We need a caged inspection drone for our research group. It will explore caves and damaged buildings where there is no satellite signal and it isn't safe to send people in. We'd build about five a year. It's a premium tool, so cost comes second to getting it back, but students will repair it in a plain workshop.

It has to fit our transport case, 750 x 750 mm inside and 350 mm high, aerial included, and weigh no more than 3.2 kg ready to fly. Our chargers are for 14.8 V packs, and I need 0.16 hours of flight from one, so a bit over nine and a half minutes. It will touch walls: a sideways bump at 0.5 m/s must not bring the blades into the cage. If one motor stops, it should come down under control. It must see in stereo from straight down, through ahead, to straight up, and no more than a fifth of the rotors' shake in hover may reach the cameras. The places are dusty but dry.

It should stand over loose stones up to 60 mm high, and take a clumsy landing with twice its weight on one leg. Batteries get changed in the field without tools. A broken section of the cage must come off with hand tools and a dozen screws at most. And the safety pilot must be able to stop all motors within a quarter of a second, whatever the software is doing.

# The design

I start with weight, because everything else follows from it. My tally of the pieces comes to 2.92 kg, and the specification carries the same: 28.6 N to lift, inside the 3.2 kg limit.

**Three corners, six rotors**

A quadcopter would fit the case and be simpler, but with a motor dead it can't stay level without spinning. Six rotors on a flat ring would also fit, at about 230 mm each, and their 0.25 m² of disc would hover on less power. But their blade circles would lie only some 10 mm apart all the way round, straight across the cameras' view. I choose three coaxial pairs of 254 mm propellers on a triangle. Between the two front blade circles 385 - 254 = 131 mm stays open.

The price is power. Three discs are 0.152 m², so the ideal hover power is 28.6^1.5 / √(2 x 1.2 x 0.152) = 253 W. At half overall efficiency that is 506 W, and the electronics add up to 48 W.

With 80 % of the 506 W reaching the shafts, each rotor takes 67 W, which at an estimated 6,400 rpm is 0.10 N m. If one stops, its partner must carry 9.5 N alone. Twice the thrust asks for up to twice the torque, 0.20 N m, less what it gains by working in clean air. At the 3.2 kg limit it would be 0.20 x 3.2 / 2.92 = 0.22 N m. A 2214 motor of 56 g peaks at 0.16 N m, a fifth short even at the tally's weight. So I use 2217 motors, 3 mm longer and 14 g heavier, which costs some flight time and a little of the cage's margin in a bump. They give 0.14 N m continuously. For a minute they take 24 A, which at 920 rpm/V is 24 x 9.55 / 920 = 0.25 N m. That is for landing, not for carrying on: the control computer starts down at once, and at 1 m/s the minute covers 60 m of height.

The triangle's side is 385 mm. The rear blade tips then pass 10 mm behind the hood; at 365 mm they would hit it. Three arms from a central hub would put the hub where the computers and battery belong. So I use three 18 x 16 mm carbon tubes round the edge, with a rotor pair at each corner and the middle left open. Aluminium 7075 ends are bonded and pinned into the tubes, and two 2 mm laser-cut plates tie each pair of ends. The motors stand back to back on those plates, which sets the blade planes 74 mm apart.

**A cage that may give ten millimetres**

Each corner is a lattice panel on two 7 mm carbon stays, joined to its neighbours by flat rails. Carbon lay-up would be lighter, but fifteen panels a year don't pay for a doubly curved mould and the trimming of every window. I have the panels sintered in PA12, with a 2.8 mm wall and inner ribs along the rims and ends.

I estimate the softest spot at 10 N/mm. A bump at 0.5 m/s then pushes it in by 0.5 x √(2.92 / 10,000) = 8.5 mm. The blade tips have 14 mm to the plain wall, but only about 10 mm to the ribs at the panel's ends, and that smaller gap is what counts.

The rails are 2 mm aluminium 7075, laser-cut. The panels bulge 7 mm beyond them, so an upright wall doesn't touch a rail while the craft is level. Banked by more than about 7°, or against a post or a broken beam, it can. At a slot the rail is 8 x 2 mm, and over its free 291 mm it starts to bend permanently at 35 to 70 N, depending on how firmly the laps hold it.

**Keeping the cameras still**

Computers, cameras, hood and battery form one stack of about 1.4 kg. Bolted to the frame it would take all the rotors' shake. Soft mounts under the cameras alone would be light and easily upset by their cables. I hang the whole stack, battery included, from the middles of the three tubes on 15 x 1 mm strips of spring steel. Steel hardly damps, so a butyl mount works in shear across each strip. Together I estimate 55 N/mm, which gives √(55,000 / 1.4) / 2π = 32 Hz. Hover turns at 107 Hz, so about an eighth of the vertical shake gets through. Sideways the mounts are also squeezed, and stiffer. After 5.5 mm of downward travel an aluminium angle lands on the mount's plate and spares the strip.

Both stereo pairs and the inertial unit sit on one milled aluminium carrier, so their angles can't drift apart. One pair looks 60° up, the other 60° down. To meet at the horizon each lens needs a 120° field. The upper lenses end 3 mm ahead of the nose's frame, so straight up is clear.

The clamps that carry the springs also carry the legs, splayed 25°. Twice the weight on one foot is 57 N, and over the 141 mm from floor to clamp it bends the leg's stud by 57 x sin 25° x 141 = 3,400 N mm. At its 4.7 mm root that is 333 MPa. Aluminium 6061 would yield, so the stud is hardened 42CrMo4.

**Power, and the way to stop it**

The pack is 14.8 V, 7 Ah, rated at 15 C, or 105 A. Six motors at 16 A take 96 A, and the control computer holds them to that, because these motors could draw more than the pack gives. Only a motor whose partner has stopped may take more: it needs about 190 W at the shaft, or 17 A. A power board fuses each branch at 20 A. The 16 AWG pairs are soldered to it, follow the tubes' inner sides and end in plugs at the speed controllers, so a controller can be changed without opening the hood. The battery's plug is the isolator.

The motors take commands over CAN. The safety receiver's switched output enables the CAN driver in hardware, and each controller stops 0.1 s after its last command. No flight software sits in that path. The receiver's output also drops when the signal is lost, so behind a bend in a cave the craft would fall. The research group must say what it should do there.

Hood, nose, cradle and small holders are sintered PA12; at five a year no mould is worth making. The decks are routed phenolic laminate. Air enters at the nose, and the main computer's blower draws it through a window in the upper deck and on to the rear vents.

**Putting it together**

The stack is built on the bench, and the power and interface boards get their leads while they lie open; the USB leads follow once the computers are in. The tubes are joined at the corners, the stack is lowered until three pins find their holes in the tubes, and the lower clamp halves go on with the legs. Then come the controller plugs, cradle, stays, panels, rails and hood. The antenna's lead has a loop, so the hood can be held up and unplugged. The propellers go on last, with the battery unplugged, which the assembly order doesn't show yet. The panels' rim ribs overlap the blade tips by about 2 mm, so each propeller is moved a little inward on its way past, or turned so that its blades miss them.

**Check against the brief**

- Case: met, about 677 x 626 x 317 mm.
- Mass: to be weighed; 2.92 kg on the tally against 3.2 kg. The power and interface boards are drawn bare, and their parts must fit in the 280 g left.
- Chargers: met, the pack is 14.8 V.
- Repair in a plain workshop: met only with spares at hand. The sintered pieces come from outside, and the tubes are bonded to their ends.
- Flight time: to be tested. 0.16 h at 554 W takes 89 of the pack's 104 Wh, which leaves little for a worn pack. Landed with the usual fifth left, a new one gives 83 / 554 = 0.15 h, so a larger pack must be worked out. At 3.2 kg hover would take 631 W, and the flight 101 Wh, nearly all that a new pack holds, so I took no heavier motors.
- Bump at 0.5 m/s: to be tested. 8.5 mm of about 10 mm is used, on an estimated stiffness. A hit on a rail, which gives more, must be worked out too. Between the rails the sides are open over a height of 106 mm, so a rod that sticks out can reach the blades.
- One motor out: to be tested. The partner needs up to 0.20 N m, or 0.22 N m at the 3.2 kg limit, and its motor holds 0.25 N m for a minute.
- View: to be tested with the chosen lenses. The front leg stands in the lower picture, the front spring in the upper one, a rail crosses each, and the upper blades sweep the upper one's sides.
- Shake: to be tested; about an eighth expected vertically. The sideways share must be calculated first, and may need softer mounts. The rotors pass the 32 Hz resonance while they spin up.
- Dust: to be tested. The bearings are shielded, but the windings are open, and the cooling air carries dust past the boards, which need a coating that isn't specified yet.
- Stones: met, 74 mm under the cage and 83 mm under the cradle.
- Clumsy landing: to be tested. The stud's 333 MPa stands against about 900 MPa, before tightening, but the clamp's grip on the tube is unproven, and must be checked for a twist of 57 x 64 = 3,650 N mm.
- Battery change: met, with one strap, one plug and a slide to the right, once the lower front right propeller is turned out of the way. The battery must be lifted a little to pass over the lower rail.
- Cage section: met, ten screws.
- Motor stop: to be tested. The controllers take 0.1 s, and the radio's delay and the rotors' run-down come on top. Past 0.25 s in all, the controllers must brake.
- Cost: not costed.

Some weaknesses stay open until the research group has answered on them. The cage guards the sides only, and the hood and antenna stand above it, so a low ceiling meets them first. A bump much faster than asked will reach the blades. The nylon panels cost weight that carbon would save.

design.py (build123d, millimetres) builds the pieces and their assembly, and ends with product, the parts list, where each made piece names the folder of its shop programs. Its other words: bodies: what moves as one, the first standing still; joins: how the copies of a body hold; joints: a tree, each at 0 in the pose drawn; cables: drawn only; order: each copy with the way it comes from, and how far; show: about six seconds of the product at work; yearly: how many are made in a year; spec: the ratings, loads, sizes and flows of such a product; drives: what moves each axis; balances: it walks, flies, swims or balances. Part 1 of 3:

FILE: design.py
"""A caged inspection drone: three coaxial rotor pairs on a tube triangle, a lattice guard, and a sensor stack on three springs."""
import functools
import math

from build123d import *


# ---- Frame. Heights are measured from the plane of the tubes.
TUBE_HEIGHT = 144
SIDE = 385
APOTHEM = SIDE / (2 * math.sqrt(3))
TUBE_D, TUBE_BORE = 18, 16
GLUE_PLAY, SINTER_PLAY = 0.15, 0.5
M25_CLEAR, M3_CLEAR, M4_CLEAR, TAPPING_PILOT = 2.7, 3.2, 4.5, 1.75
PIN_D, PIN_BORE, PIN_L = 2, 1.2, 10  # ISO 8752 spring pins

# Tube end, along the tube from the rotor axis
TONGUE_FROM, TONGUE_TO, TONGUE_T, TONGUE_CHAMFER, RUNOUT_R = 15, 26, 10, 1.5, 10
COLLAR_TO, SPIGOT_L, END_BORE, END_BORE_FROM = 54.5, 25, 14, 39  # spigot and bore
TONGUE_SCREWS = [(19.5, -4.2), (19.5, 4.2)]
STAY_AT, STAY_D, STAY_BORE, STAY_HOLE, STAY_ROOT = 27.5, 7, 5, 7.1, 3
END_PIN_AT, STAY_PIN_Y = COLLAR_TO + SPIGOT_L / 2, -2.5
TUBE_L = SIDE - 2 * COLLAR_TO

# Motor plate; +x points to the middle of the craft
PLATE_T, PLATE_R, PLATE_EAR, PLATE_EDGE, SHAFT_RELIEF = 2, 14.5, -18, 3.5, 7
MOTOR_CROSS = (16, 19)  # the M3 cross of 22 mm outrunners
MOTOR_Z = TONGUE_T / 2 + PLATE_T

# Motor, from its mounting face
BELL_D, BELL_FROM, BELL_SHOULDER, MOTOR_H, BELL_TOP_D = 28, 4.3, 24, 27.5, 19
BASE_T, HUB_D, HUB_H = 3.5, 9.6, 23
STATOR_D, STATOR_FROM, STATOR_H, TEETH, MAGNETS, AIR_GAP, RING_BORE = 22, 6, 17, 12, 14, 0.3, 26.2
SHAFT_D, BEARING_D, BEARING_W, BEARING_Z = 4, 8, 3, (0.8, 20)
SEAT_D, SEAT_FLATS, STUD_D, STUD_TO = 8, 6.5, 6, 40
LEAD_D, LEAD_PITCH, LEAD_Z = 2.2, 2.3, 2  # 18 AWG

# Propeller 10 x 3.3 and its cap
PROP_D, PROP_PITCH, PROP_HUB_D, PROP_HUB_H = 254, 84, 18, 5
BLADE = [(7, 9, 3.2), (16, 12, 2.8), (28, 21, 2.3), (45, 27, 2), (70, 24, 1.6), (95, 18, 1.2), (116, 12, 0.9), (PROP_D / 2 - 0.1, 6, 0.6)]  # radius, chord, thickness
CAP_D, CAP_TOP_D, CAP_H, CAP_EDGE = 17.5, 13.5, 14, 1
NUT_FLATS, NUT_H, NUT_CROWN, CAP_FLATS, CAP_PILOT, CAP_DRILL, CAP_HEXAGON = 10, 5.2, 7, 10.1, 10.2, 9.3, 5.5  # the ISO 7040 M6 lock nut in the cap
TOMMY_D, TOMMY_Z = 2.5, 11.5  # for the bar that tightens the cap

# Speed controller and its holder
ESC_FROM, ESC_L, ESC_W, ESC_T, ESC_Y = 44, 40, 21, 7.5, 11.5
ESC_PLUG_T, ESC_PLUG_W, ESC_PLUG_L, ESC_PLUG_NOSE = 5.5, 15, 10, 5  # XT30 (2+2)
HOLDER_FROM, HOLDER_L, HOLDER_WALL, HOLDER_MOUTH = 57, 20, 2, 16.8

# ---- Guard
GUARD_R, GUARD_BULGE, GUARD_H = 140, 7, 140
GUARD_T, RAIL_T = 2.8, 2
RIM_RIB_D, RIM_RIB_T, RIM_RIB_RUNOUT, CHEVRON_RIB_D, CHEVRON_RIB_T = 12, 2, 8, 4, 3
RAIL_W, RAIL_STUB, LAP_FROM, LAP_TO, LAP_T = 17, 9, -8, 47, 4  # lap
RAIL_L, RAIL_Z, PANEL_Z = SIDE - 2 * RAIL_STUB, (GUARD_H - RAIL_W) / 2, GUARD_H / 2 - RAIL_W
SLOT_W, SLOT_R, SLOT_OFFSET = 9, 1.6, 1
RAIL_SLOTS, RAIL_SLOT_L, RAIL_PITCH = 11, 26, 33.2
CORNER_SLOTS, CORNER_SLOT_L, CORNER_PITCH = 9, 30, 33.8
DIAMONDS, LATTICE_PITCH, STRIP_W, WINDOW_TOP = 5, 68, 4.2, 44.5
CHEVRON_L, CHEVRON_R = 37.5, 8
LAP_SLOT = SIDE / 2 - RAIL_PITCH * (RAIL_SLOTS - 1) / 2
RAIL_SCREWS = [(RAIL_STUB + 3.5, -4), (LAP_SLOT + RAIL_PITCH / 2, SLOT_OFFSET)]  # from the end of the corner's arc, and from the rail's middle line
FORK_FLOOR, FORK_L, FORK_W, FORK_H, FORK_SCREW, FORK_SCREW_HOLE = 143.5, 17, 12, 16.5, 130.5, 2.3  # floor and screw from the tube's axis
STAY_L = FORK_FLOOR + STAY_ROOT
BADGE_HALF, BADGE_TAB, BADGE_TAB_W, BADGE_T = 27.5, 31, 10, 2

# ---- Middle clamps and legs; x along the tube, y inward
CLAMP_L, CLAMP_W, CLAMP_GAP, CLAMP_TOP, CLAMP_EAR, CLAMP_BEVEL = 25, 30, 0.8, 12, 7, 2
CLAMP_SCREWS = [(x, y) for x in (-9.5, 9.5) for y in (-11.8, 11.8)]
RECESS_X, RECESS_Y, RECESS_R = 6.5, 8.8, 2.5
TAB_W, TAB_T, TAB_TOP, TAB_SCREW_Z = 19, 3.5, 26, 19
PLAQUE_W, PLAQUE_H, PLAQUE_R, PLAQUE_Z, PLAQUE_DEPTH, DIMPLE_D, DIMPLE_X = 10, 4, 1.2, 7, 0.6, 2, 2.5  # the recess in the clamp's outer face
RING_D, RING_L, RING_PLAY = 21, 2.5, 0.3
CLAMP_PIN_Y = 1.5
LEG_D, LEG_BORE, LEG_SPLAY, LEG_OFFSET, LEG_SEAT, KEEL_Y, CLAMP_HIP = 8, 6, 25, 3, 18, 1.5, 9
LEG_THREAD, STUD_ROOT, STUD_THREAD, STUD_RELIEF, STUD_COLLAR, STUD_FLATS, STUD_SPIGOT = 6, 4.7, 7.2, 1.5, 3, 8, 22
FOOT_D, FOOT_TIP_D, FOOT_L, FOOT_WAIST, FOOT_STOCK, FOOT_GRIP, FOOT_LEAD = 10, 6.6, 27, 13, 2, 0.4, 0.5
LEG_REACH = TUBE_HEIGHT / math.cos(math.radians(LEG_SPLAY))
LEG_L = 126
FOOT_FLOOR = LEG_REACH - LEG_SEAT - STUD_COLLAR - LEG_L

# ---- Springs that carry the stack
SPRING_W, SPRING_T, SPRING_SPAN, SPRING_HOLE_X, SPRING_PLATE_T = 15, 1, 44, 4, 4
SPRING_FROM, SPRING_END, ARCH_TOP = 13, -7.5, 57
SIDE_KNEE, SIDE_SLOPE, SIDE_KNEE_R, SIDE_CREST_R = 33.5, 35, 12, 4.5
POST_W, POST_T, POST_H, POST_SCREW_X, POST_SCREW_Z, POST_THREAD, POST_DRILL = 16, 8, 21, 4.5, -4, 6, 7.5
POST_Y = SPRING_SPAN + (SPRING_T + POST_T) / 2
# A rubber mount across each spring's mouth damps it, and an angle over the mount ends its travel
DAMPER_D, DAMPER_L, DAMPER_Z, DAMPER_THREAD, DAMPER_STUD, DAMPER_NUT, DAMPER_PLATE = 15, 15, 5.5, 4, 10, 5, 1.5
STOP_H, STOP_REACH, STOP_T, STOP_SINK_D = 30, 20, 4, 9  # angle 30 x 20 x 4, which leaves the stack 5.5 of travel
STOP_Y = SPRING_SPAN - SPRING_T / 2
ARM_TO, ARM_TOP, ARM_THREAD, ARM_DRILL = STOP_Y - STOP_T - DAMPER_L, 10, 11.5, 13.5

# ---- Stack
DECK_T, DECK_Z, UPPER_T, PCB_T, SPACER_H = 3, -18, 2, 1.6, 5
STANDOFF_STUD, SPACER_THREAD = 6, 3.5
DECK_TOP = DECK_Z + DECK_T
LOW_BOARD_Z = DECK_TOP + SPACER_H
DECK_EDGE = [(13, -71), (13, -43), (39, -43), (39, -68), (49, -68), (51, -43), (63.5, -39), (63.5, -22), (69, -15), (69, -3), (64, 6), (55.5, 6), (55.5, 21.8), (64, 21.8), (64, 38), (64, 55), (51, 62)]
DECK_WINDOWS = [(0, -15, 56, 22), (0, 33, 44, 38)]  # x, y, width, depth
POWER_W, POWER_D, POWER_Y = 84, 44, -19
POWER_HOLES = [(x, y) for x in (-38.5, 38.5) for y in (-18.5, 18.5)]
POWER_PLUGS = {"battery +": (-4, 15), "battery -": (7, 15), "computer": (-20, 15.5), "5 V": (21, -16.5), "FPGA": (-3.5, -17.8)}
BRANCH_PAD_X, BRANCH_PAD_Y, BRANCH_PAD_PITCH, BRANCH_PAD_HOLE, BATTERY_PAD_HOLE = 34, (-9.5, 0, 9.5), 6, 2.15, 4.4  # holes for soldered leads
CONTROL_W, CONTROL_D, CONTROL_Y, CAPE_GAP = 86.4, 54.6, 33.5, 11  # BeagleBone outline
CONTROL_HOLES = [(-28.6, -24.1), (-28.6, 24.1), (37.4, -21), (37.4, 21)]
HEADER_X, HEADER_Y, HEADER_PINS, HEADER_PITCH = 4.4, 24.1, 23, 2.54
CAPE_Z, CAPE_NOTCH = LOW_BOARD_Z + PCB_T + CAPE_GAP, (-20, -6, 14)
CAPE_PLUGS = {"CAN right": (27, -13), "CAN left": (-32, -13), "IMU": (9, -14), "panel": (-9, 14), "receiver": (34, 2), "5 V": (-9, -14), "link": (24, 14)}
MAIN_W, MAIN_Y, COLUMN_H, UPPER_COLUMN_H = 101.6, 12, 35, 20  # 4 x 4 inch board
MAIN_HOLES = [(x, y) for x in (-47.5, 47.5) for y in (-45.2, 45.2)]
MAIN_PORTS = {"Ethernet": (-25, 41, 16, 19, 13.5), "FPGA": (0, 42, 14, 17, 15), "link": (25, 44, 10, 13, 9), "radio": (-20, -43, 14, 15, 15), "video": (15, -43, 14, 15, 7),
              "power": (-20, -36, 10, 8, -9)}  # x, y, width, depth, height
MAIN_Z = DECK_TOP + COLUMN_H
UPPER_Z = MAIN_Z + PCB_T + UPPER_COLUMN_H
UPPER_TOP = UPPER_Z + UPPER_T
UPPER_EDGE = [(51, -37), (51, 61), (37, 75)]
UPPER_WINDOWS = [(0, -10, 40, 38)]  # the blower's inlet; behind it the deck roofs the way to the hood's vents
FPGA_W, FPGA_D, FPGA_Y = 76, 48, 38
FPGA_HOLES = [(x, y) for x in (-34, 34) for y in (-20, 20)]
FPGA_CAMERA_PORTS, FPGA_USB, FPGA_POWER = [(x, -20, 10, 6, 3) for x in (-21, 21, -7, 7)], (33.5, 0, 9, 12, 5), (22, -9, 8, 6, 5)
RADIO, RECEIVER = (-34, -8, 22, 36, 7), (34, -8, 20, 26, 7)  # x, y, width, depth, height
USB_L, USB_W, USB_T, USB_NOSE = 11, 12, 6.5, (6.5, 8.3, 2.5)  # angled USB-C plugs

# Cameras, on a roof-shaped carrier
CAMERA_W, CAMERA_T, BASELINE, CAMERA_TILT = 20, 9, 50, 30
LENS_HOLDER_D, LENS_HOLDER_L, LENS_D, LENS_L = 12, 8, 9, 23.5  # M9 lenses
CAMERA_SCREWS, CAMERA_THREAD, CAMERA_DRILL = [(-7.2, -7.2), (7.2, 7.2)], 4, 4.8
CARRIER_Y, CARRIER_W, CARRIER_D, CARRIER_FLOOR, CARRIER_RIDGE, CARRIER_CHANNEL = -69, 70, 45, 4, 18, 28
FRONT_SEAT, REAR_SEAT = 16, 14  # down the slopes from the ridge
CARRIER_Z, LENS_HOLE = DECK_Z - CARRIER_FLOOR, 12.5
CARRIER_SCREWS = [(-8, -51), (8, -51)]
IMU_Y, IMU_W, IMU_D, IMU_H, IMU_FLANGE, IMU_SCREW_X = -82, 26, 16, 6, 2.5, 10.5

# Battery and cradle
BATTERY_L, BATTERY_W, BATTERY_H, BATTERY_R, BATTERY_Y, BATTERY_TOP = 138, 58, 32, 7, 16, -23
CRADLE_L, CRADLE_WALL, CRADLE_PLAY, RIB_W, RIB_X = 124, 2, 0.8, 5, (-55, -30, 0, 30, 55)
BRIM_H, BRIM_T, BRIM_L = 5, 4, 113  # ties the ribs' tops
HANGER_L, HANGER_X, HANGER_Y, LUG_T = 25, 60, (-35, -26, 51), 3
STRAP_W, STRAP_T, STRAP_LOOP_X, STRAP_LOOP_W = 20, 1.2, 30, 5  # loops
END_WALL_H, FUNNEL_L, FUNNEL_FLARE, DRIVER_HOLE = 16, 5, 3, 6
XT90_AT, XT90_DIP, XT90_W, XT90_H, XT90_PITCH = (73, 14, -9.5), 30, 10.5, 21, 11  # the middle of the socket's mouth; it points outward and down
XT90_SOCKET_L, XT90_PLUG_L, XT90_NOSE, XT90_WALL = 18, 22, 8, 1.5
XT90_SCREWS, XT90_BOSS_D, XT90_BOSS_H = [(47.5, 14), (60.5, 2)], 6, 7.5

# ---- Hood. Rows: y, top, half width of the top, half width and height of the crease, half width at the rim
HOOD_ROWS = [(-95, 26.5, 46, 59, 3, 45), (-56, 47.5, 51, 74, 13, 58), (-30, 59, 55, 83, 18, 67), (-4, 70.5, 59, 93, 23, 73), (14, 74, 60, 93, 24, 72),
             (45, 74.5, 58, 77, 26, 60), (70, 73.5, 50, 60, 28, 46), (80, 70, 43, 51, 28, 38), (85, 63, 36, 43, 28, 31)]
HOOD_WALL, HOOD_RIM, SHOULDER_R, CREASE_R = 1.5, -19, 16, 17
HOOD_FRONT, HOOD_REAR = HOOD_ROWS[0][0], HOOD_ROWS[-1][0]
RIM_LINE = [(-45, HOOD_RIM), (-42, -14), (-24, -14), (-21, HOOD_RIM), (-3, HOOD_RIM), (14, 7)]  # y, z
SEAM_LINE, SEAM_GAP, PEAK_W, PEAK_Y = [(-49, HOOD_RIM - 2), (-55, 15), (-58, 50)], SINTER_PLAY, 40, -34
LIP_W, LIP_FROM = 3.5, 35
HOOD_BOSS, NOSE_BOSS, BOSS_D, BOSS_H, INSERT_D, INSERT_L = (65, -10), (45, -63), 7.5, 8, 3.5, 4  # 3.5 is the hole that the insert's maker asks, under its knurl
BEZEL_EDGE = [(43.5, HOOD_RIM), (55.5, 3), (44, 23.3)]
MOUTH_EDGE = [(27, HOOD_RIM - 3), (27, -12), (40, -12), (46, 3), (36.5, 19)]
BEZEL_T, BEZEL_LAP, BEZEL_THROAT = 1.2, 2, 3
PANEL_W, PANEL_TO, PANEL_FLOOR = 43, 57, 71
KEY_W, KEY_PITCH, KEY_Y, KEY_TOP = 8.5, 12.3, 12, 75
DISPLAY_W, DISPLAY_D, DISPLAY_Y = 33, 16, 42
KEYBOARD_W, KEYBOARD_D, KEYBOARD_Y, KEYBOARD_Z, KEYBOARD_PLUG = 46, 50, 29, 62, (0, -3)
KEYBOARD_HOLES = [(x, y) for x in (-19.5, 19.5) for y in (-8, 2)]
CREST_W, CREST_D, CREST_Y, CREST_TOP, CREST_T = 80, 16, 68, 75, 4.5
HOOD_SCREW, HOOD_COLUMN_H = (32, 70), 30
ANTENNA_AT, ANTENNA_D, ANTENNA_TIP_D, ANTENNA_L, COLLAR_D, COLLAR_H = (-25, 68), 10, 8.5, 98, 13.5, 10.5
SMA_D, SMA_HOLE, SMA_L, SMA_FLAT = 6.35, 6.8, 11.4, 2.7  # SMA bulkhead, 1/4-36, with its flat
SMA_WELL_D, SMA_WALL, SMA_WASHER_D, SMA_WASHER_T, SMA_NUT_T, COLLAR_FLOOR = 13, 2, 10, 0.6, 2, 1.5
VENTS, VENT_PITCH, VENT_W, VENT_ROWS = 9, 6.5, 4.5, [(30, 26), (52, 12)]  # in the rear wall: height of the middle, length
SPRING_SLOT_FROM, SPRING_SLOT_TO = -90, -65.5  # the nose's channel under the front spring

MIN_Z = (Align.CENTER, Align.CENTER, Align.MIN)
MAX_Z = (Align.CENTER, Align.CENTER, Align.MAX)


def polar(r, degrees):
    return r * math.cos(math.radians(degrees)), r * math.sin(math.radians(degrees))


def both_sides(half):
    """A closed outline from its right half."""
    return [*half, *[(-x, y) for x, y in reversed(half)]]


def rounded(points, radius):
    """A polygon with all corners rounded."""
    with BuildSketch() as sketch:
        with BuildLine():
            Polyline(*points, close=True)
        make_face()
        if radius:
            fillet(sketch.vertices(), radius)
    face = sketch.face()
    return face if face.normal_at().Z > 0 else -face


# ---- Places
CRAFT = Pos(0, 0, TUBE_HEIGHT)
SIDES = [CRAFT * Rot(0, 0, a) * Pos(0, -APOTHEM) for a in (0, 120, 240)]  # front, right, left: the middle of each tube
CORNERS = [side * Pos(-SIDE / 2, 0) for side in SIDES]  # front left, front right, rear
HALVES = [corner * turn for corner in CORNERS for turn in (Location(), Rot(0, 0, 60) * Rot(180, 0, 0))]  # each corner has two, the second upside down
SEATS = [half * Rot(0, 0, 30) * Pos(0, 0, MOTOR_Z) for half in HALVES]
PANELS = [corner * Rot(0, 0, 210) for corner in CORNERS]
LEG_AXIS = Pos(0, LEG_OFFSET) * Rot(-LEG_SPLAY, 0, 0)
DOWN = Rot(180, 0, 0)
SHAFTS = [Pos(seat.position) * (DOWN if k % 2 else Location()) for k, seat in enumerate(SEATS)]
RAIL_HOLES = [(way * (SIDE / 2 - t), z) for way in (-1, 1) for t, z in RAIL_SCREWS]
MOTOR_HOLES = [polar(MOTOR_CROSS[k % 2] / 2, 45 + 90 * k) for k in range(4)]
PLATE_SCREWS = [tuple(Vector(*p).rotate(Axis.Z, a))[:2] for a in (-30, 30) for p in TONGUE_SCREWS]
POST_SCREWS = [tuple((side * Pos(x, POST_Y)).position)[:2] for side in SIDES for x in (-POST_SCREW_X, POST_SCREW_X)]
HANGERS = [(x, y) for x in (-HANGER_X, HANGER_X) for y in HANGER_Y]
POWER_POSTS = [(x, y + POWER_Y) for x, y in POWER_HOLES]
CONTROL_POSTS = [(x, y + CONTROL_Y) for x, y in CONTROL_HOLES]
COLUMNS = [(x, y + MAIN_Y) for x, y in MAIN_HOLES]
FPGA_POSTS = [(x, y + FPGA_Y) for x, y in FPGA_HOLES]
KEYBOARD_POSTS = [(x, y + KEYBOARD_Y) for x, y in KEYBOARD_HOLES]
COVER_SCREWS = [(s * x, y) for x, y in (HOOD_BOSS, NOSE_BOSS) for s in (-1, 1)]
DECK_HOLES = POST_SCREWS + HANGERS + POWER_POSTS + CONTROL_POSTS + COLUMNS + COVER_SCREWS + CARRIER_SCREWS + XT90_SCREWS
IMU_SCREWS = [(-IMU_SCREW_X, IMU_Y), (IMU_SCREW_X, IMU_Y)]
CARRIER_CLEAR = [(x, y - CARRIER_Y) for x, y in POST_SCREWS[:2]]
CARRIER_TAPPED = [(x, y - CARRIER_Y) for x, y in CARRIER_SCREWS + IMU_SCREWS]
UPPER_HOLES = COLUMNS + FPGA_POSTS + [HOOD_SCREW]
KEYS = [(k * KEY_PITCH, KEY_Y) for k in (-1, 0, 1)]
FRONT_SLOPE = Pos(0, 0, CARRIER_RIDGE) * Rot(CAMERA_TILT, 0, 0)
REAR_SLOPE = Pos(0, 0, CARRIER_RIDGE) * Rot(-CAMERA_TILT, 0, 0)
UP_SEATS = [FRONT_SLOPE * Pos(x, -FRONT_SEAT) for x in (-BASELINE / 2, BASELINE / 2)]
DOWN_SEATS = [REAR_SLOPE * Pos(x, REAR_SEAT) for x in (-BASELINE / 2, BASELINE / 2)]
XT90_SEAT = Pos(*XT90_AT) * Rot(0, XT90_DIP, 0)
ESC_MOUTH = Pos(ESC_FROM + ESC_L, ESC_Y + ESC_T / 2)
FPGA_USB_MOUTH = Pos(FPGA_USB[0] + FPGA_USB[2] / 2, FPGA_USB[1], PCB_T + FPGA_USB[4] / 2)
MAIN_USB_MOUTHS = [Pos(x, y + math.copysign(d / 2, y), PCB_T + h / 2) * Rot(0, 0, math.copysign(90, y)) for x, y, _, d, h in (MAIN_PORTS["FPGA"], MAIN_PORTS["radio"])]


# ---- Frame
def make_tube(d, bore, length):
    with BuildPart() as tube:
        with BuildSketch():
            Circle(d / 2)
            Circle(bore / 2, mode=Mode.SUBTRACT)
        extrude(amount=length)
    return tube.part


def make_drilled_tube(d, bore, length, holes):
    """Cross holes along y, all drilled in one set-up: place along the tube, diameter."""
    with BuildPart() as tube:
        add(make_tube(d, bore, length))
        for z, hole in holes:
            with Locations(Plane.XZ), Locations((0, z)):
                Hole(hole / 2)
    return tube.part


def make_frame_tube():
    """Its pin holes are parallel, and clock both tube ends and the middle clamp."""
    from_end = END_PIN_AT - COLLAR_TO
    with BuildPart() as tube:
        add(make_drilled_tube(TUBE_D, TUBE_BORE, TUBE_L, [(from_end, PIN_D), (TUBE_L - from_end, PIN_D)]))
        with Locations(Pos(CLAMP_PIN_Y, 0, TUBE_L / 2) * Rot(-90, 0, 0)):
            Cylinder(PIN_D / 2, TUBE_D, align=MIN_Z, mode=Mode.SUBTRACT)
    return tube.part


def make_guard_stay():
    return make_drilled_tube(STAY_D, STAY_BORE, STAY_L, [(STAY_ROOT - STAY_PIN_Y, PIN_D), (STAY_ROOT + FORK_SCREW, FORK_SCREW_HOLE)])


def make_tube_end():
    """A plug for the frame tube, with a flat tongue between the motor plates and a socket for the stay."""
    end, spigot_r = COLLAR_TO + SPIGOT_L, (TUBE_BORE - GLUE_PLAY) / 2
    point = END_BORE / 2 / math.tan(math.radians(70))
    with BuildPart() as part:
        with BuildSketch():
            Polygon((TONGUE_FROM, 0), (END_BORE_FROM - point, 0), (END_BORE_FROM, END_BORE / 2), (end, END_BORE / 2), (end, spigot_r - 0.4), (end - 0.4, spigot_r),
                    (COLLAR_TO, spigot_r), (COLLAR_TO, TUBE_D / 2), (TONGUE_FROM + TONGUE_CHAMFER, TUBE_D / 2), (TONGUE_FROM, TUBE_D / 2 - TONGUE_CHAMFER), align=None)
        revolve(axis=Axis.X)
        with BuildSketch(Plane.XZ):
            with Locations((TONGUE_TO / 2, TONGUE_T / 2 + RUNOUT_R), (TONGUE_TO / 2, -TONGUE_T / 2 - RUNOUT_R)):
                SlotCenterToCenter(TONGUE_TO, 2 * RUNOUT_R)
        extrude(amount=TUBE_D, both=True, mode=Mode.SUBTRACT)
        with Locations(*TONGUE_SCREWS):
            Hole(2.5 / 2)
        with BuildSketch(Plane.XZ.offset(-STAY_ROOT)):
            with Locations((STAY_AT, 0)):
                Circle(STAY_HOLE / 2)
        extrude(amount=TUBE_D, mode=Mode.SUBTRACT)
        with Locations((END_PIN_AT, 0), (STAY_AT, STAY_PIN_Y)):
            Hole(PIN_D / 2)
    return part.part


def make_motor_plate():
    (x0, y0), (x1, y1) = PLATE_SCREWS[3], PLATE_SCREWS[2]
    reach = 2 * PLATE_EDGE / math.sqrt(3)
    half = [(x1 + reach, y1 - 1), (x0 + reach / 2 + 1, y0 + PLATE_EDGE), (-PLATE_R / 2, PLATE_R), (PLATE_EAR - PLATE_EDGE, PLATE_EDGE)]
    with BuildPart() as plate:
        with BuildSketch():
            add(rounded([*half, *[(x, -y) for x, y in reversed(half)]], PLATE_EDGE))
            Circle(SHAFT_RELIEF / 2, mode=Mode.SUBTRACT)
        extrude(amount=PLATE_T)
        with Locations(*MOTOR_HOLES):
            Hole(M3_CLEAR / 2)
        with Locations(*PLATE_SCREWS, (PLATE_EAR, 0)):
            Hole(M25_CLEAR / 2)
    return plate.part


def make_esc_holder():
    """A clip bonded on the tube, with a sleeve for a speed controller on its inner side."""
    with BuildPart() as holder:
        with BuildSketch(Plane.YZ.offset(HOLDER_FROM)):
            Circle(TUBE_D / 2 + HOLDER_WALL + 0.5)
            with Locations(((ESC_Y + ESC_T + HOLDER_WALL) / 2, 0)):
                RectangleRounded(ESC_Y + ESC_T + HOLDER_WALL, ESC_W + 2 * HOLDER_WALL - 1, 3)
            Circle(TUBE_D / 2 + GLUE_PLAY, mode=Mode.SUBTRACT)
            mouth = math.sqrt((TUBE_D + 2 * GLUE_PLAY) ** 2 - HOLDER_MOUTH**2) / 2
            Polygon((-mouth, -HOLDER_MOUTH / 2), (-mouth, HOLDER_MOUTH / 2), (-mouth - 2, HOLDER_MOUTH / 2 + 0.6), (-mouth - 2, TUBE_D), (-TUBE_D, TUBE_D),
                    (-TUBE_D, -TUBE_D), (-mouth - 2, -TUBE_D), (-mouth - 2, -HOLDER_MOUTH / 2 - 0.6), align=None, mode=Mode.SUBTRACT)
            with Locations((ESC_Y + (ESC_T + SINTER_PLAY) / 2, 0)):
                RectangleRounded(ESC_T + SINTER_PLAY, ESC_W + SINTER_PLAY, 1.5, mode=Mode.SUBTRACT)
        extrude(amount=HOLDER_L)
        with BuildSketch(Plane.XZ.offset(-ESC_Y - ESC_T / 2)):
            with Locations((HOLDER_FROM + HOLDER_L / 2, 0)), GridLocations(0, 5.5, 1, 3):
                SlotOverall(HOLDER_L - 6, 3)  # cooling slots
        extrude(amount=-ESC_T, mode=Mode.SUBTRACT)
    return holder.part


def clamp_recesses():
    """The four corners that are sunk for the screws."""
    with BuildSketch() as corners:
        with GridLocations(2 * RECESS_X + CLAMP_L, 2 * RECESS_Y + CLAMP_W, 2, 2):
            RectangleRounded(CLAMP_L, CLAMP_W, RECESS_R)
    return corners.sketch


def clamp_section(points):
    with BuildSketch() as section:
        add(rounded(points, 0))
        Circle(TUBE_D / 2, mode=Mode.SUBTRACT)
    return section.sketch


def clamp_top_flanks():
    """The corners of the upper half's section, up its inner side from the arm that carries the damper, and down its outer side."""
    w = CLAMP_W / 2
    return [(ARM_TO, CLAMP_GAP / 2), (ARM_TO, ARM_TOP), (RECESS_Y, CLAMP_TOP)], [(CLAMP_BEVEL - w, CLAMP_TOP), (-w, CLAMP_TOP - CLAMP_BEVEL), (-w, CLAMP_GAP / 2)]


def clamp_bottom_section():
    seat, slope, w = (LEG_AXIS * Pos(0, 0, -LEG_SEAT)).position, math.tan(math.radians(LEG_SPLAY)), CLAMP_W / 2
    on_seat = lambda y: (y, seat.Z - (y - seat.Y) * slope)
    return clamp_section([(w, -CLAMP_GAP / 2), (-w, -CLAMP_GAP / 2), on_seat(-w), on_seat(KEEL_Y), (w, -CLAMP_HIP)])


def make_clamp_top():
    """Belongs to the stack: the tab carries the spring, the arm the damper, and a pin finds the hole in the tube."""
    inner, outer = clamp_top_flanks()
    with BuildPart() as clamp:
        with BuildSketch(Plane.YZ):
            add(clamp_section(inner + outer))
        extrude(amount=CLAMP_L / 2, both=True)
        with Locations(*[(side * (RECESS_X + CLAMP_L / 2), CLAMP_W / 2) for side in (-1, 1)]):
            Box(CLAMP_L, ARM_TO, CLAMP_TOP, align=(Align.CENTER, Align.MIN, Align.MIN), mode=Mode.SUBTRACT)
        with BuildSketch(Plane.XY.offset(CLAMP_TOP)):
            with Locations((0, -(SPRING_T + TAB_T) / 2)):
                Rectangle(TAB_W, TAB_T)
        extrude(amount=TAB_TOP - CLAMP_TOP)
        with BuildSketch(Plane.XY.offset(CLAMP_EAR)):
            add(clamp_recesses())
        extrude(amount=CLAMP_TOP, mode=Mode.SUBTRACT)
        with Locations(*CLAMP_SCREWS):
            Hole(M25_CLEAR / 2)
        with Locations((0, CLAMP_PIN_Y)):
            Hole(PIN_D / 2)
        with Locations(Plane.XZ), Locations((-SPRING_HOLE_X, TAB_SCREW_Z), (SPRING_HOLE_X, TAB_SCREW_Z)):
            Hole(M25_CLEAR / 2)
        with Locations(Pos(0, ARM_TO, DAMPER_Z) * Rot(-90, 0, 0)):
            Hole(DAMPER_THREAD / 2, ARM_THREAD)
            Hole(3.3 / 2, ARM_DRILL)
        with BuildSketch(Plane.XZ.offset(CLAMP_W / 2)):
            with Locations((0, PLAQUE_Z)):
                RectangleRounded(PLAQUE_W, PLAQUE_H, PLAQUE_R)
        extrude(amount=-PLAQUE_DEPTH, mode=Mode.SUBTRACT)
        with Locations(Plane.XZ.offset(CLAMP_W / 2)), Locations((-DIMPLE_X, PLAQUE_Z), (DIMPLE_X, PLAQUE_Z)):
            Hole(DIMPLE_D / 2, 2 * PLAQUE_DEPTH)
    return clamp.part


def make_clamp_ring():
    """Bonded on the tube at each side of a clamp."""
    return make_tube(RING_D, TUBE_D + GLUE_PLAY, RING_L)


def make_clamp_bottom():
    with BuildPart() as clamp:
        with BuildSketch(Plane.YZ):
            add(clamp_bottom_section())
        extrude(amount=CLAMP_L / 2, both=True)
        with BuildSketch(Plane.XY.offset(-CLAMP_EAR)):
            add(clamp_recesses())
        extrude(amount=-LEG_SEAT, mode=Mode.SUBTRACT)
        with Locations(*CLAMP_SCREWS):
            Hole(2.5 / 2)
        with Locations(LEG_AXIS):
            Cylinder(LEG_THREAD / 2, 2 * LEG_SEAT, align=MAX_Z, mode=Mode.SUBTRACT)
    return clamp.part


def make_leg_stud():
    """M6 into the clamp above the hexagon, bonded into the leg below it."""
    r, foot = (LEG_BORE - GLUE_PLAY) / 2, -STUD_COLLAR - STUD_SPIGOT
    with BuildPart() as stud:
        with BuildSketch(Plane.XZ):
            Polygon((0, foot), (r - 0.5, foot), (r, foot + 0.5), (r, 0), (STUD_ROOT / 2, 0), (STUD_ROOT / 2, STUD_RELIEF),
                    (LEG_THREAD / 2, STUD_RELIEF), (LEG_THREAD / 2, STUD_THREAD - 0.6), (LEG_THREAD / 2 - 0.6, STUD_THREAD), (0, STUD_THREAD), align=None)
        revolve(axis=Axis.Z)
        with BuildSketch():
            RegularPolygon(STUD_FLATS / 2, 6, major_radius=False)
        extrude(amount=-STUD_COLLAR)
    return stud.part


def make_foot():
    """Stretched over the leg's end; its sole is cut to lie flat on the floor."""
    bore = (LEG_D - FOOT_GRIP) / 2
    with BuildPart() as foot:
        with BuildSketch(Plane.XZ):
            Polygon((0, -FOOT_STOCK), (FOOT_TIP_D / 2, -FOOT_STOCK), (FOOT_D / 2, FOOT_WAIST), (FOOT_D / 2, FOOT_L), (bore + FOOT_LEAD, FOOT_L), (bore, FOOT_L - FOOT_LEAD),
                    (bore, FOOT_FLOOR), (0, FOOT_FLOOR), align=None)
        revolve(axis=Axis.Z)
        split(bisect_by=Plane.XY.rotated((LEG_SPLAY, 0, 0)), keep=Keep.TOP)
    return foot.part


def make_front_spring():
    """An arch that carries the stack's nose."""
    r = SPRING_SPAN / 2
    z = ARCH_TOP - r - SPRING_T / 2
    with BuildPart() as spring:
        with BuildSketch(Plane.YZ):
            with Locations((r, z)):
                Circle(r + SPRING_T / 2)
                Circle(r - SPRING_T / 2, mode=Mode.SUBTRACT)
                Rectangle(4 * r, 2 * r, align=(Align.CENTER, Align.MAX), mode=Mode.SUBTRACT)
            for y, end in ((0, SPRING_FROM), (SPRING_SPAN, SPRING_END)):
                with Locations((y, z)):
                    Rectangle(SPRING_T, z - end, align=(Align.CENTER, Align.MAX))
        extrude(amount=SPRING_W / 2, both=True)
        for y, height in ((0, TAB_SCREW_Z), (SPRING_SPAN, POST_SCREW_Z)):
            with Locations(*[Pos(x, y, height) * Rot(90, 0, 0) for x in (-SPRING_HOLE_X, SPRING_HOLE_X)]):
                Cylinder(M25_CLEAR / 2, 2 * SPRING_T, mode=Mode.SUBTRACT)
    return spring.part


def make_side_spring():
    """Rises into the hood's flank, and turns down to its post."""
    crest = SIDE_KNEE + SPRING_SPAN * math.tan(math.radians(SIDE_SLOPE))
    corners = [(0, SPRING_FROM), (0, SIDE_KNEE), (SPRING_SPAN, crest), (SPRING_SPAN, SPRING_END)]
    with BuildPart() as spring:
        with BuildLine(Plane.YZ) as line:
            FilletPolyline(*corners, radius=[SIDE_KNEE_R + SPRING_T / 2, SIDE_CREST_R + SPRING_T / 2])
        with BuildSketch(Plane.XY.offset(SPRING_FROM)):
            Rectangle(SPRING_W, SPRING_T)
        sweep(path=line.wire())
        for y, height in ((0, TAB_SCREW_Z), (SPRING_SPAN, POST_SCREW_Z)):
            with Locations(*[Pos(x, y, height) * Rot(90, 0, 0) for x in (-SPRING_HOLE_X, SPRING_HOLE_X)]):
                Cylinder(M25_CLEAR / 2, 2 * SPRING_T, mode=Mode.SUBTRACT)
    return spring.part


def make_spring_plate():
    """The tapped plate behind a spring's outer end."""
    with BuildPart() as plate:
        with BuildSketch():
            RectangleRounded(TAB_W, 2 * (TAB_TOP - TAB_SCREW_Z) - 1, 1)
        extrude(amount=SPRING_PLATE_T)
        with GridLocations(2 * SPRING_HOLE_X, 0, 2, 1):
            Hole(2.5 / 2)
    return plate.part


def make_stack_post():
    with BuildPart() as post:
        Box(POST_W, POST_T, POST_H, align=MIN_Z)
        with GridLocations(2 * POST_SCREW_X, 0, 2, 1):
            Hole(2.5 / 2, POST_THREAD)
            Hole(2.05 / 2, POST_DRILL)
        with Locations(Plane.XZ), Locations(*[(x, POST_SCREW_Z - DECK_TOP) for x in (-SPRING_HOLE_X, SPRING_HOLE_X)]):
            Hole(2.5 / 2)
    return post.part


def make_travel_stop():
    """An angle over the spring's inner end, with its heel on the x axis. It carries the damper, and lands on the damper's outer plate."""
    heel = SPRING_END + STOP_H
    with BuildPart() as stop:
        with BuildSketch(Plane.YZ):
            Polygon((0, 0), (-STOP_REACH, 0), (-STOP_REACH, -STOP_T), (-STOP_T, -STOP_T), (-STOP_T, -STOP_H), (0, -STOP_H), align=None)
        extrude(amount=SPRING_W / 2, both=True)
        with Locations(Plane.XZ), Locations(*[(x, POST_SCREW_Z - heel) for x in (-SPRING_HOLE_X, SPRING_HOLE_X)]):
            Hole(M25_CLEAR / 2)
        with Locations(Pos(0, 0, DAMPER_Z - heel) * Rot(-90, 0, 0)):
            CounterSinkHole(M4_CLEAR / 2, (STOP_SINK_D + 0.1) / 2, counter_sink_angle=90)
    return stop.part


def make_damper():
    """Rubber between two steel plates: a stud below, a tapped hole above."""
    with BuildPart() as damper:
        with BuildSketch(Plane.XZ):
            r, waist = DAMPER_D / 2, DAMPER_D / 2 - 0.3
            Polygon((0, -DAMPER_STUD), (DAMPER_THREAD / 2, -DAMPER_STUD), (DAMPER_THREAD / 2, 0), (r, 0), (r, DAMPER_PLATE), (waist, DAMPER_PLATE),
                    (waist, DAMPER_L - DAMPER_PLATE), (r, DAMPER_L - DAMPER_PLATE), (r, DAMPER_L), (0, DAMPER_L), align=None)
        revolve(axis=Axis.Z)
        with Locations((0, 0, DAMPER_L)):
            Hole(DAMPER_THREAD / 2, DAMPER_NUT)
    return damper.part


# ---- Drives
def make_motor_base():
    with BuildPart() as base:
        with BuildSketch():
            Circle(BELL_D / 2 - 0.2)
            with Locations((BELL_D / 2, 0)):
                Rectangle(2, 3.5 * LEAD_PITCH)  # the leads' sleeve
            with PolarLocations(9.3, 3, 90, 270):
                SlotOverall(6.5, 4, rotation=90, mode=Mode.SUBTRACT)
        extrude(amount=BASE_T)
        Cylinder(HUB_D / 2, HUB_H, align=MIN_Z)
        Hole(BEARING_D / 2 - 0.7)
        with Locations((0, 0, BEARING_Z[0] + BEARING_W)):
            Cylinder(BEARING_D / 2, 2 * BEARING_W, align=MAX_Z, mode=Mode.SUBTRACT)
        with Locations((0, 0, BEARING_Z[1])):
            Cylinder(BEARING_D / 2, 2 * BEARING_W, align=MIN_Z, mode=Mode.SUBTRACT)
        with Locations(*MOTOR_HOLES):
            Hole(3 / 2)
    return base.part


def make_motor_stator():
    """Twelve wound teeth."""
    with BuildPart() as stator:
        with BuildSketch(Plane.XY.offset(STATOR_FROM)):
            Circle(STATOR_D / 2)
            Circle(STATOR_D / 2 - 0.9, mode=Mode.SUBTRACT)
            with PolarLocations(STATOR_D / 2, TEETH, 180 / TEETH):
                Rectangle(3, 1.2, mode=Mode.SUBTRACT)
            with PolarLocations(8, TEETH):
                Rectangle(5, 1.6)
            Circle(HUB_D / 2 + 1.3)
            Circle(HUB_D / 2, mode=Mode.SUBTRACT)
        extrude(amount=STATOR_H)
        with BuildSketch(*[Plane(Rot(0, 0, 360 / TEETH * k) * Plane.YZ.offset(6.4).location) for k in range(TEETH)]):
            with Locations((0, STATOR_FROM + STATOR_H / 2)):
                SlotOverall(STATOR_H + 3, 3.2, rotation=90)
        extrude(amount=3.4)
    return stator.part


def make_motor_bearing():
    with BuildPart() as bearing:
        with BuildSketch(Plane.XZ):
            with Locations(((BEARING_D + SHAFT_D) / 4, BEARING_W / 2)):
                Rectangle((BEARING_D - SHAFT_D) / 2, BEARING_W)
                with GridLocations(0, BEARING_W, 1, 2):
                    Rectangle(0.9, 0.4, mode=Mode.SUBTRACT)  # shields
        revolve(axis=Axis.Z)
    return bearing.part


def make_motor_bell():
    """Flux ring with its magnets, vented top, shaft with its clip, and the propeller's seat."""
    r, shaft, top = BELL_D / 2, SHAFT_D / 2 - 0.02, BEARING_Z[1] + BEARING_W + 0.05
    with BuildPart() as bell:
        with BuildSketch(Plane.XZ):
            Polygon((0, -0.3), (2.6, -0.3), (2.6, BEARING_Z[0] - 0.05), (shaft, BEARING_Z[0] - 0.05), (shaft, top), (2.6, top), (2.6, MOTOR_H - 1.5), (BELL_TOP_D / 2 - 0.3, MOTOR_H - 1.5),
                    (RING_BORE / 2, BELL_SHOULDER - 0.8), (RING_BORE / 2, BELL_FROM), (r, BELL_FROM), (r, BELL_SHOULDER), (BELL_TOP_D / 2, MOTOR_H),
                    (STUD_D / 2, MOTOR_H), (STUD_D / 2, STUD_TO - 0.6), (STUD_D / 2 - 0.6, STUD_TO), (0, STUD_TO), align=None)
        revolve(axis=Axis.Z)
        with BuildSketch(Plane.XY.offset(BELL_SHOULDER - 0.5)):
            with PolarLocations(10.7, 6):
                RectangleRounded(4, 8, 1.2)
        extrude(amount=MOTOR_H, mode=Mode.SUBTRACT)
        with BuildSketch(Plane.XY.offset(STATOR_FROM)):
            Circle(RING_BORE / 2 + 0.2)
            Circle(STATOR_D / 2 + AIR_GAP, mode=Mode.SUBTRACT)
            with PolarLocations(STATOR_D / 2 + 1, MAGNETS):
                Rectangle(RING_BORE - STATOR_D - 2, 1, mode=Mode.SUBTRACT)
        extrude(amount=STATOR_H)
        with BuildSketch(Plane.XY.offset(BELL_FROM + 2)):
            with PolarLocations(r + 2.7, 12, 15):
                Circle(3)  # flutes
        extrude(amount=BELL_SHOULDER, mode=Mode.SUBTRACT)
        with BuildSketch(Plane.XY.offset(MOTOR_H)):
            Circle(SEAT_D / 2)
            Rectangle(SEAT_D, SEAT_FLATS, mode=Mode.INTERSECT)
        extrude(amount=PROP_HUB_H - 0.4)
    return bell.part


def make_propeller(hand):
    """Two blades; hand 1 lifts when it turns anticlockwise from above."""
    with BuildPart() as blade:
        for radius, chord, thick in BLADE:
            angle = min(math.degrees(math.atan(PROP_PITCH / (2 * math.pi * radius))), 8 + radius / 2)
            with BuildSketch(Plane.YZ.offset(radius)):
                with BuildLine():
                    foil = lambda *points: [Vector(hand * u * chord, v * thick).rotate(Axis.Z, hand * angle) for u, v in points]
                    Spline(*foil((-0.5, -0.1), (-0.2, 0.3), (0.15, 0.55), (0.4, 0.35), (0.5, -0.1)))
                    Spline(*foil((0.5, -0.1), (0.4, -0.38), (0.15, -0.45), (-0.2, -0.35), (-0.5, -0.1)))
                make_face()
        loft()
    with BuildPart() as propeller:
        Cylinder(PROP_HUB_D / 2, PROP_HUB_H)
        with PolarLocations(0, 2):
            add(blade.part)
        with BuildSketch():
            Circle(SEAT_D / 2 + 0.03)
            Rectangle(2 * SEAT_D, SEAT_FLATS + 0.06, mode=Mode.INTERSECT)
        extrude(amount=PROP_HUB_H, both=True, mode=Mode.SUBTRACT)
    return propeller.part


def make_propeller_cap():
    """A cone over the propeller's lock nut, which is bonded in its hexagon."""
    with BuildPart() as cap:
        with BuildSketch(Plane.XZ) as section:
            Polygon((CAP_PILOT / 2, 0), (CAP_D / 2, 0), (CAP_TOP_D / 2, CAP_H), (0, CAP_H), (0, CAP_DRILL), (CAP_PILOT / 2, CAP_DRILL), align=None)
            fillet(section.vertices().sort_by_distance((CAP_TOP_D / 2, CAP_H))[0], CAP_EDGE)
        revolve(axis=Axis.Z)
        with BuildSketch():
            RegularPolygon(CAP_FLATS / 2, 6, major_radius=False)
        extrude(amount=CAP_HEXAGON, mode=Mode.SUBTRACT)
        with Locations(Plane.XZ), Locations((0, TOMMY_Z)):
            Hole(TOMMY_D / 2)
    return cap.part


def make_lock_nut():
    with BuildPart() as nut:
        with BuildSketch():
            RegularPolygon(NUT_FLATS / 2, 6, major_radius=False)
        extrude(amount=NUT_H)
        with Locations((0, 0, NUT_H)):
            Cone(4.7, 4, NUT_CROWN - NUT_H, align=MIN_Z)
        Hole(STUD_D / 2)
    return nut.part


def plug_nose(length, width, height, grip=0):
    """What a plug sinks into its socket, behind the mouth at the origin."""
    with BuildPart() as nose:
        with BuildSketch(Plane.YZ):
            RectangleRounded(width + grip, height + grip, 1)
        extrude(amount=-length)
    return nose.part


def make_plug(length, width, height, nose):
    with BuildPart() as plug:
        with BuildSketch(Plane.YZ):
            RectangleRounded(width, height, 1.5)
        extrude(amount=length)
        add(plug_nose(*nose, grip=0.04))
    return plug.part


ESC_NOSE = (ESC_PLUG_NOSE, ESC_PLUG_T - 1.5, ESC_PLUG_W - 1.5)
XT90_PLUG_NOSE = (XT90_NOSE, XT90_W - 2, XT90_H - 2)


def make_speed_controller():
    with BuildPart() as esc:
        with BuildSketch(Plane.YZ.offset(ESC_FROM)):
            with Locations((ESC_Y + ESC_T / 2, 0)):
                RectangleRounded(ESC_T, ESC_W, 1.5)
        extrude(amount=ESC_L)
        with BuildSketch(Plane.YZ.offset(ESC_FROM)):
            with Locations((ESC_Y + ESC_T / 2, 0)), GridLocations(0, 6, 1, 3):
                Circle(1.7)  # bullet sockets for the motor
        extrude(amount=-3)
        add(ESC_MOUTH * plug_nose(*ESC_NOSE), mode=Mode.SUBTRACT)
    return esc.part


# ---- Guard
def guard_wall(inner, outer):
    """The barrel of a corner, between two offsets from its outer face, with a straight run at each end."""
    with BuildSketch() as section:
        with BuildLine():
            for r in (GUARD_R + inner, GUARD_R + outer):
                Line((r, -GUARD_H / 2), (r, -PANEL_Z))
                ThreePointArc((r, -PANEL_Z), (r + GUARD_BULGE, 0), (r, PANEL_Z))
                Line((r, PANEL_Z), (r, GUARD_H / 2))
            for z in (-GUARD_H / 2, GUARD_H / 2):
                Line((GUARD_R + inner, z), (GUARD_R + outer, z))
        make_face()
    with BuildPart() as wall:
        revolve(Rot(0, 0, -60) * (Plane.XZ * section.face()), Axis.Z, 120)
        for way in (-1, 1):
            extrude(Rot(0, 0, 60 * way) * (Plane.XZ * section.face()), LAP_TO, dir=Vector(*polar(1, 150 * way)))
    return wall.part


def on_guard(arc):
    """A plane on the corner's face, so far round from its middle: x along the band, y up, z outward."""
    way = Vector(*polar(1, math.degrees(arc / GUARD_R)))
    return Plane(way * GUARD_R, x_dir=(-way.Y, way.X, 0), z_dir=way)


def guard_slot(length):
    a, b = length / 2, SLOT_W / 2
    return rounded([(a, 0), (a - b, b), (b - a, b), (-a, 0), (b - a, -b), (a - b, -b)], SLOT_R)

def make_guard_panel():
    """A corner of the guard, with a fork for each stay and a lap for each rail; it fits either way up."""
    half = LATTICE_PITCH / 2 - STRIP_W / math.sqrt(2)
    node, arc = LATTICE_PITCH / 2, GUARD_R * math.pi / 3
    window = [(0, node - half), (half, node), (half + node - WINDOW_TOP, WINDOW_TOP), (WINDOW_TOP - half - node, WINDOW_TOP), (-half, node)]
    chevron = [(0.5, PANEL_Z), (CHEVRON_L, 0), (0.5, -PANEL_Z), (RAIL_STUB, -PANEL_Z), (RAIL_STUB, -GUARD_H), (2 * LAP_TO, -GUARD_H), (2 * LAP_TO, GUARD_H), (RAIL_STUB, GUARD_H), (RAIL_STUB, PANEL_Z)]
    inner, floor = GUARD_R - GUARD_T, FORK_FLOOR - GUARD_R
    with BuildPart() as ribs:
        add(guard_wall(-GUARD_T - CHEVRON_RIB_D, -GUARD_T / 2))
        with BuildSketch(on_guard(arc)):
            t0, t1, z = STAY_AT + CHEVRON_RIB_T, -CHEVRON_RIB_T, PANEL_Z - RIM_RIB_T / 2
            Polygon((t0, 0), (t1, z), (t1 - CHEVRON_RIB_T, z), (t0 - CHEVRON_RIB_T, 0), (t1 - CHEVRON_RIB_T, -z), (t1, -z), align=None)
        extrude(amount=2 * GUARD_BULGE, both=True, mode=Mode.INTERSECT)
        mirror(about=Plane.XZ)
        with BuildSketch(Plane.XY.offset(PANEL_Z - RIM_RIB_T), Plane.XY.offset(-PANEL_Z)):
            with BuildLine():
                back, edge, end, knee = inner + GUARD_T / 2, inner - RIM_RIB_D, 59.8, 60 - RIM_RIB_RUNOUT
                ThreePointArc(polar(back, -end), (back, 0), polar(back, end))
                ThreePointArc(polar(edge, -knee), (edge, 0), polar(edge, knee))
                for way in (-1, 1):
                    Polyline(polar(back, way * end), polar(inner - CHEVRON_RIB_D - 1, way * end), polar(edge, way * knee))
            make_face()
        extrude(amount=RIM_RIB_T)
    with BuildPart() as panel:
        add(guard_wall(-GUARD_T, 0))
        add(ribs.part)
        for way in (-1, 1):
            end = on_guard(way * arc)
            with BuildSketch(end) as waste:
                add(rounded([(way * t, z) for t, z in chevron], 0))
                fillet(waste.vertices().sort_by_distance((way * CHEVRON_L, 0))[0], CHEVRON_R)
            extrude(amount=2 * GUARD_BULGE, both=True, mode=Mode.SUBTRACT)
            with BuildSketch(end.offset(-RAIL_T)):
                with Locations(*[(way * (LAP_FROM + LAP_TO) / 2, z) for z in (-RAIL_Z, RAIL_Z)]):
                    Rectangle(LAP_TO - LAP_FROM, RAIL_W)
                with Locations(*[(way * LAP_SLOT, s * (RAIL_Z + SLOT_OFFSET)) for s in (-1, 1)]):
                    add(guard_slot(RAIL_SLOT_L), mode=Mode.SUBTRACT)
                with Locations(*[(way * t, s * (RAIL_Z + z)) for t, z in RAIL_SCREWS for s in (-1, 1)]):
                    Circle((2.5 + SINTER_PLAY) / 2, mode=Mode.SUBTRACT)
            extrude(amount=-LAP_T)
            # The fork opens toward the rail, so that the corner slides off both stays at once
            with BuildSketch(end.offset(floor + GUARD_T / 2)):
                with Locations((way * STAY_AT, 0)):
                    RectangleRounded(FORK_W, FORK_H, 3.5)
            extrude(amount=-FORK_L - GUARD_T / 2)
            with BuildSketch(end.offset(floor)):
                with Locations((way * (STAY_AT + FORK_W / 2), 0)):
                    SlotCenterToCenter(FORK_W, STAY_D + SINTER_PLAY)
            extrude(amount=-FORK_L, mode=Mode.SUBTRACT)
            with Locations(end.from_local_coords((way * STAY_AT, 0, FORK_SCREW - GUARD_R))):
                Cylinder(TAPPING_PILOT / 2, FORK_H + 2, mode=Mode.SUBTRACT)
        with BuildSketch(*[on_guard(LATTICE_PITCH * (k - (DIAMONDS - 1) / 2)) for k in range(DIAMONDS)]):
            RegularPolygon(half + 0.8, 4)
        extrude(amount=3 * GUARD_BULGE, both=True, mode=Mode.SUBTRACT)
        with BuildSketch(*[on_guard(LATTICE_PITCH * (k - DIAMONDS / 2)) for k in range(1, DIAMONDS)]):
            add(rounded(window, 0))
            add(rounded([(s, -z) for s, z in window], 0))
        extrude(amount=3 * GUARD_BULGE, both=True, mode=Mode.SUBTRACT)
        with BuildSketch(*[on_guard(CORNER_PITCH * (k - (CORNER_SLOTS - 1) / 2)) for k in range(CORNER_SLOTS)]):
            with GridLocations(0, 2 * (RAIL_Z + SLOT_OFFSET), 1, 2):
                add(guard_slot(CORNER_SLOT_L))
        extrude(amount=2 * GUARD_BULGE, both=True, mode=Mode.SUBTRACT)
    return panel.part


def make_guard_rail():
    """Screwed from inside, so that its face stays plain."""
    with BuildPart() as rail:
        with BuildSketch():
            Rectangle(RAIL_L, RAIL_W)
            with Locations((0, SLOT_OFFSET)), GridLocations(RAIL_PITCH, 0, RAIL_SLOTS, 1):
                add(guard_slot(RAIL_SLOT_L), mode=Mode.SUBTRACT)
        extrude(amount=RAIL_T)
        with Locations(*RAIL_HOLES):
            Hole(2.5 / 2)
    return rail.part


def make_badge():
    """Fills a diamond of the lattice, with its two tabs bonded behind the strips."""
    with BuildPart() as badge:
        add(guard_wall(-GUARD_T - BADGE_T, -GUARD_T))
        with BuildSketch(on_guard(LATTICE_PITCH * (DIAMONDS - 1) / 2)) as outline:
            RegularPolygon(BADGE_HALF, 4)
            fillet(outline.vertices(), 1.5)
            RectangleRounded(2 * BADGE_TAB, BADGE_TAB_W, 1)
        extrude(amount=3 * GUARD_BULGE, both=True, mode=Mode.INTERSECT)
    return badge.part


# ---- Hood
def hood_row(y):
    """The rows' values at y, on a curve through them that never overshoots, and their slopes."""
    steps = [b[0] - a[0] for a, b in zip(HOOD_ROWS, HOOD_ROWS[1:])]
    rates = [[(v - u) / h for u, v in zip(a, b)] for a, b, h in zip(HOOD_ROWS, HOOD_ROWS[1:], steps)]
    slopes = [rates[0], *([2 * p * q / (p + q) if p * q > 0 else 0 for p, q in zip(a, b)] for a, b in zip(rates, rates[1:])), rates[-1]]
    k = max([0] + [i for i in range(len(steps)) if HOOD_ROWS[i][0] <= y])
    t, h = (y - HOOD_ROWS[k][0]) / steps[k], steps[k]
    rows = list(zip(HOOD_ROWS[k], HOOD_ROWS[k + 1], slopes[k], slopes[k + 1]))
    return ([(1 + 2 * t) * (1 - t) ** 2 * a + t * (1 - t) ** 2 * h * p + t * t * (3 - 2 * t) * b + t * t * (t - 1) * h * q for a, b, p, q in rows],
            [6 * t * (t - 1) * (a - b) / h + (1 - t) * (1 - 3 * t) * p + t * (3 * t - 2) * q for a, b, p, q in rows])


@functools.cache
def hood_body(wall):
    """The hood and nose as one solid, so far inside their outer face; it reaches below the rim."""
    first, last, count = HOOD_FRONT + wall, HOOD_REAR - wall, 25
    with BuildPart() as body:
        for k in range(count):
            (y, top, top_w, crease_w, crease_z, rim_w), slope = hood_row(first + (last - first) * k / (count - 1))
            down, side = wall * math.hypot(1, slope[1]), 1.1 * wall * math.hypot(1, slope[3])
            below = 3 + wall
            half = [(rim_w - side - below * (crease_w - rim_w) / (crease_z - HOOD_RIM), HOOD_RIM - below), (crease_w - side, crease_z), (top_w - side + 0.5 * down, top - down)]
            with BuildSketch(Plane.XZ.offset(-y)) as section:
                Polygon(*both_sides(half), align=None)
                fillet(section.vertices().group_by(Axis.Y)[-1], SHOULDER_R - wall)
                fillet(section.vertices().group_by(Axis.X)[0] + section.vertices().group_by(Axis.X)[-1], CREASE_R - wall)
        loft()
    return body.part


def nose_zone(shift):
    """All that lies ahead of the seam, moved back by shift."""
    line = [(SEAM_LINE[0][0], -40), *SEAM_LINE, (SEAM_LINE[-1][0], 90)]
    with BuildPart() as zone:
        with BuildSketch(Plane.YZ):
            add(rounded([(y + shift, z) for y, z in line] + [(-120, 90), (-120, -40)], 0))
        extrude(amount=110, both=True)
        with BuildSketch(Plane.XY.offset(30)):
            base, w = SEAM_LINE[-1][0] + shift, (PEAK_W + shift) / 2
            Polygon((-w, base - 5), (w, base - 5), (w, base), (0, PEAK_Y + 1.6 * shift), (-w, base), align=None)
        extrude(amount=50)
    return zone.part


def under_rim():
    with BuildPart() as waste:
        with BuildSketch(Plane.YZ) as side:
            add(rounded([(-120, HOOD_RIM), *RIM_LINE, (120, RIM_LINE[-1][1]), (120, -50), (-120, -50)], 0))
            fillet([side.vertices().sort_by_distance(p)[0] for p in RIM_LINE[-2:]], 10)
        extrude(amount=110, both=True)
    return waste.part


def cover_bosses(at):
    """Two lugs that stand on the deck, each with a hole for an insert."""
    with BuildPart() as bosses:
        with BuildSketch(Plane.XY.offset(DECK_TOP)):
            with Locations((at[0] + 10, at[1]), (-at[0] - 10, at[1])):
                SlotCenterToCenter(20, BOSS_D)
        extrude(amount=BOSS_H)
        with Locations((at[0], at[1], DECK_TOP), (-at[0], at[1], DECK_TOP)):
            Cylinder(INSERT_D / 2, INSERT_L + 2, align=MIN_Z, mode=Mode.SUBTRACT)
    return bosses.part
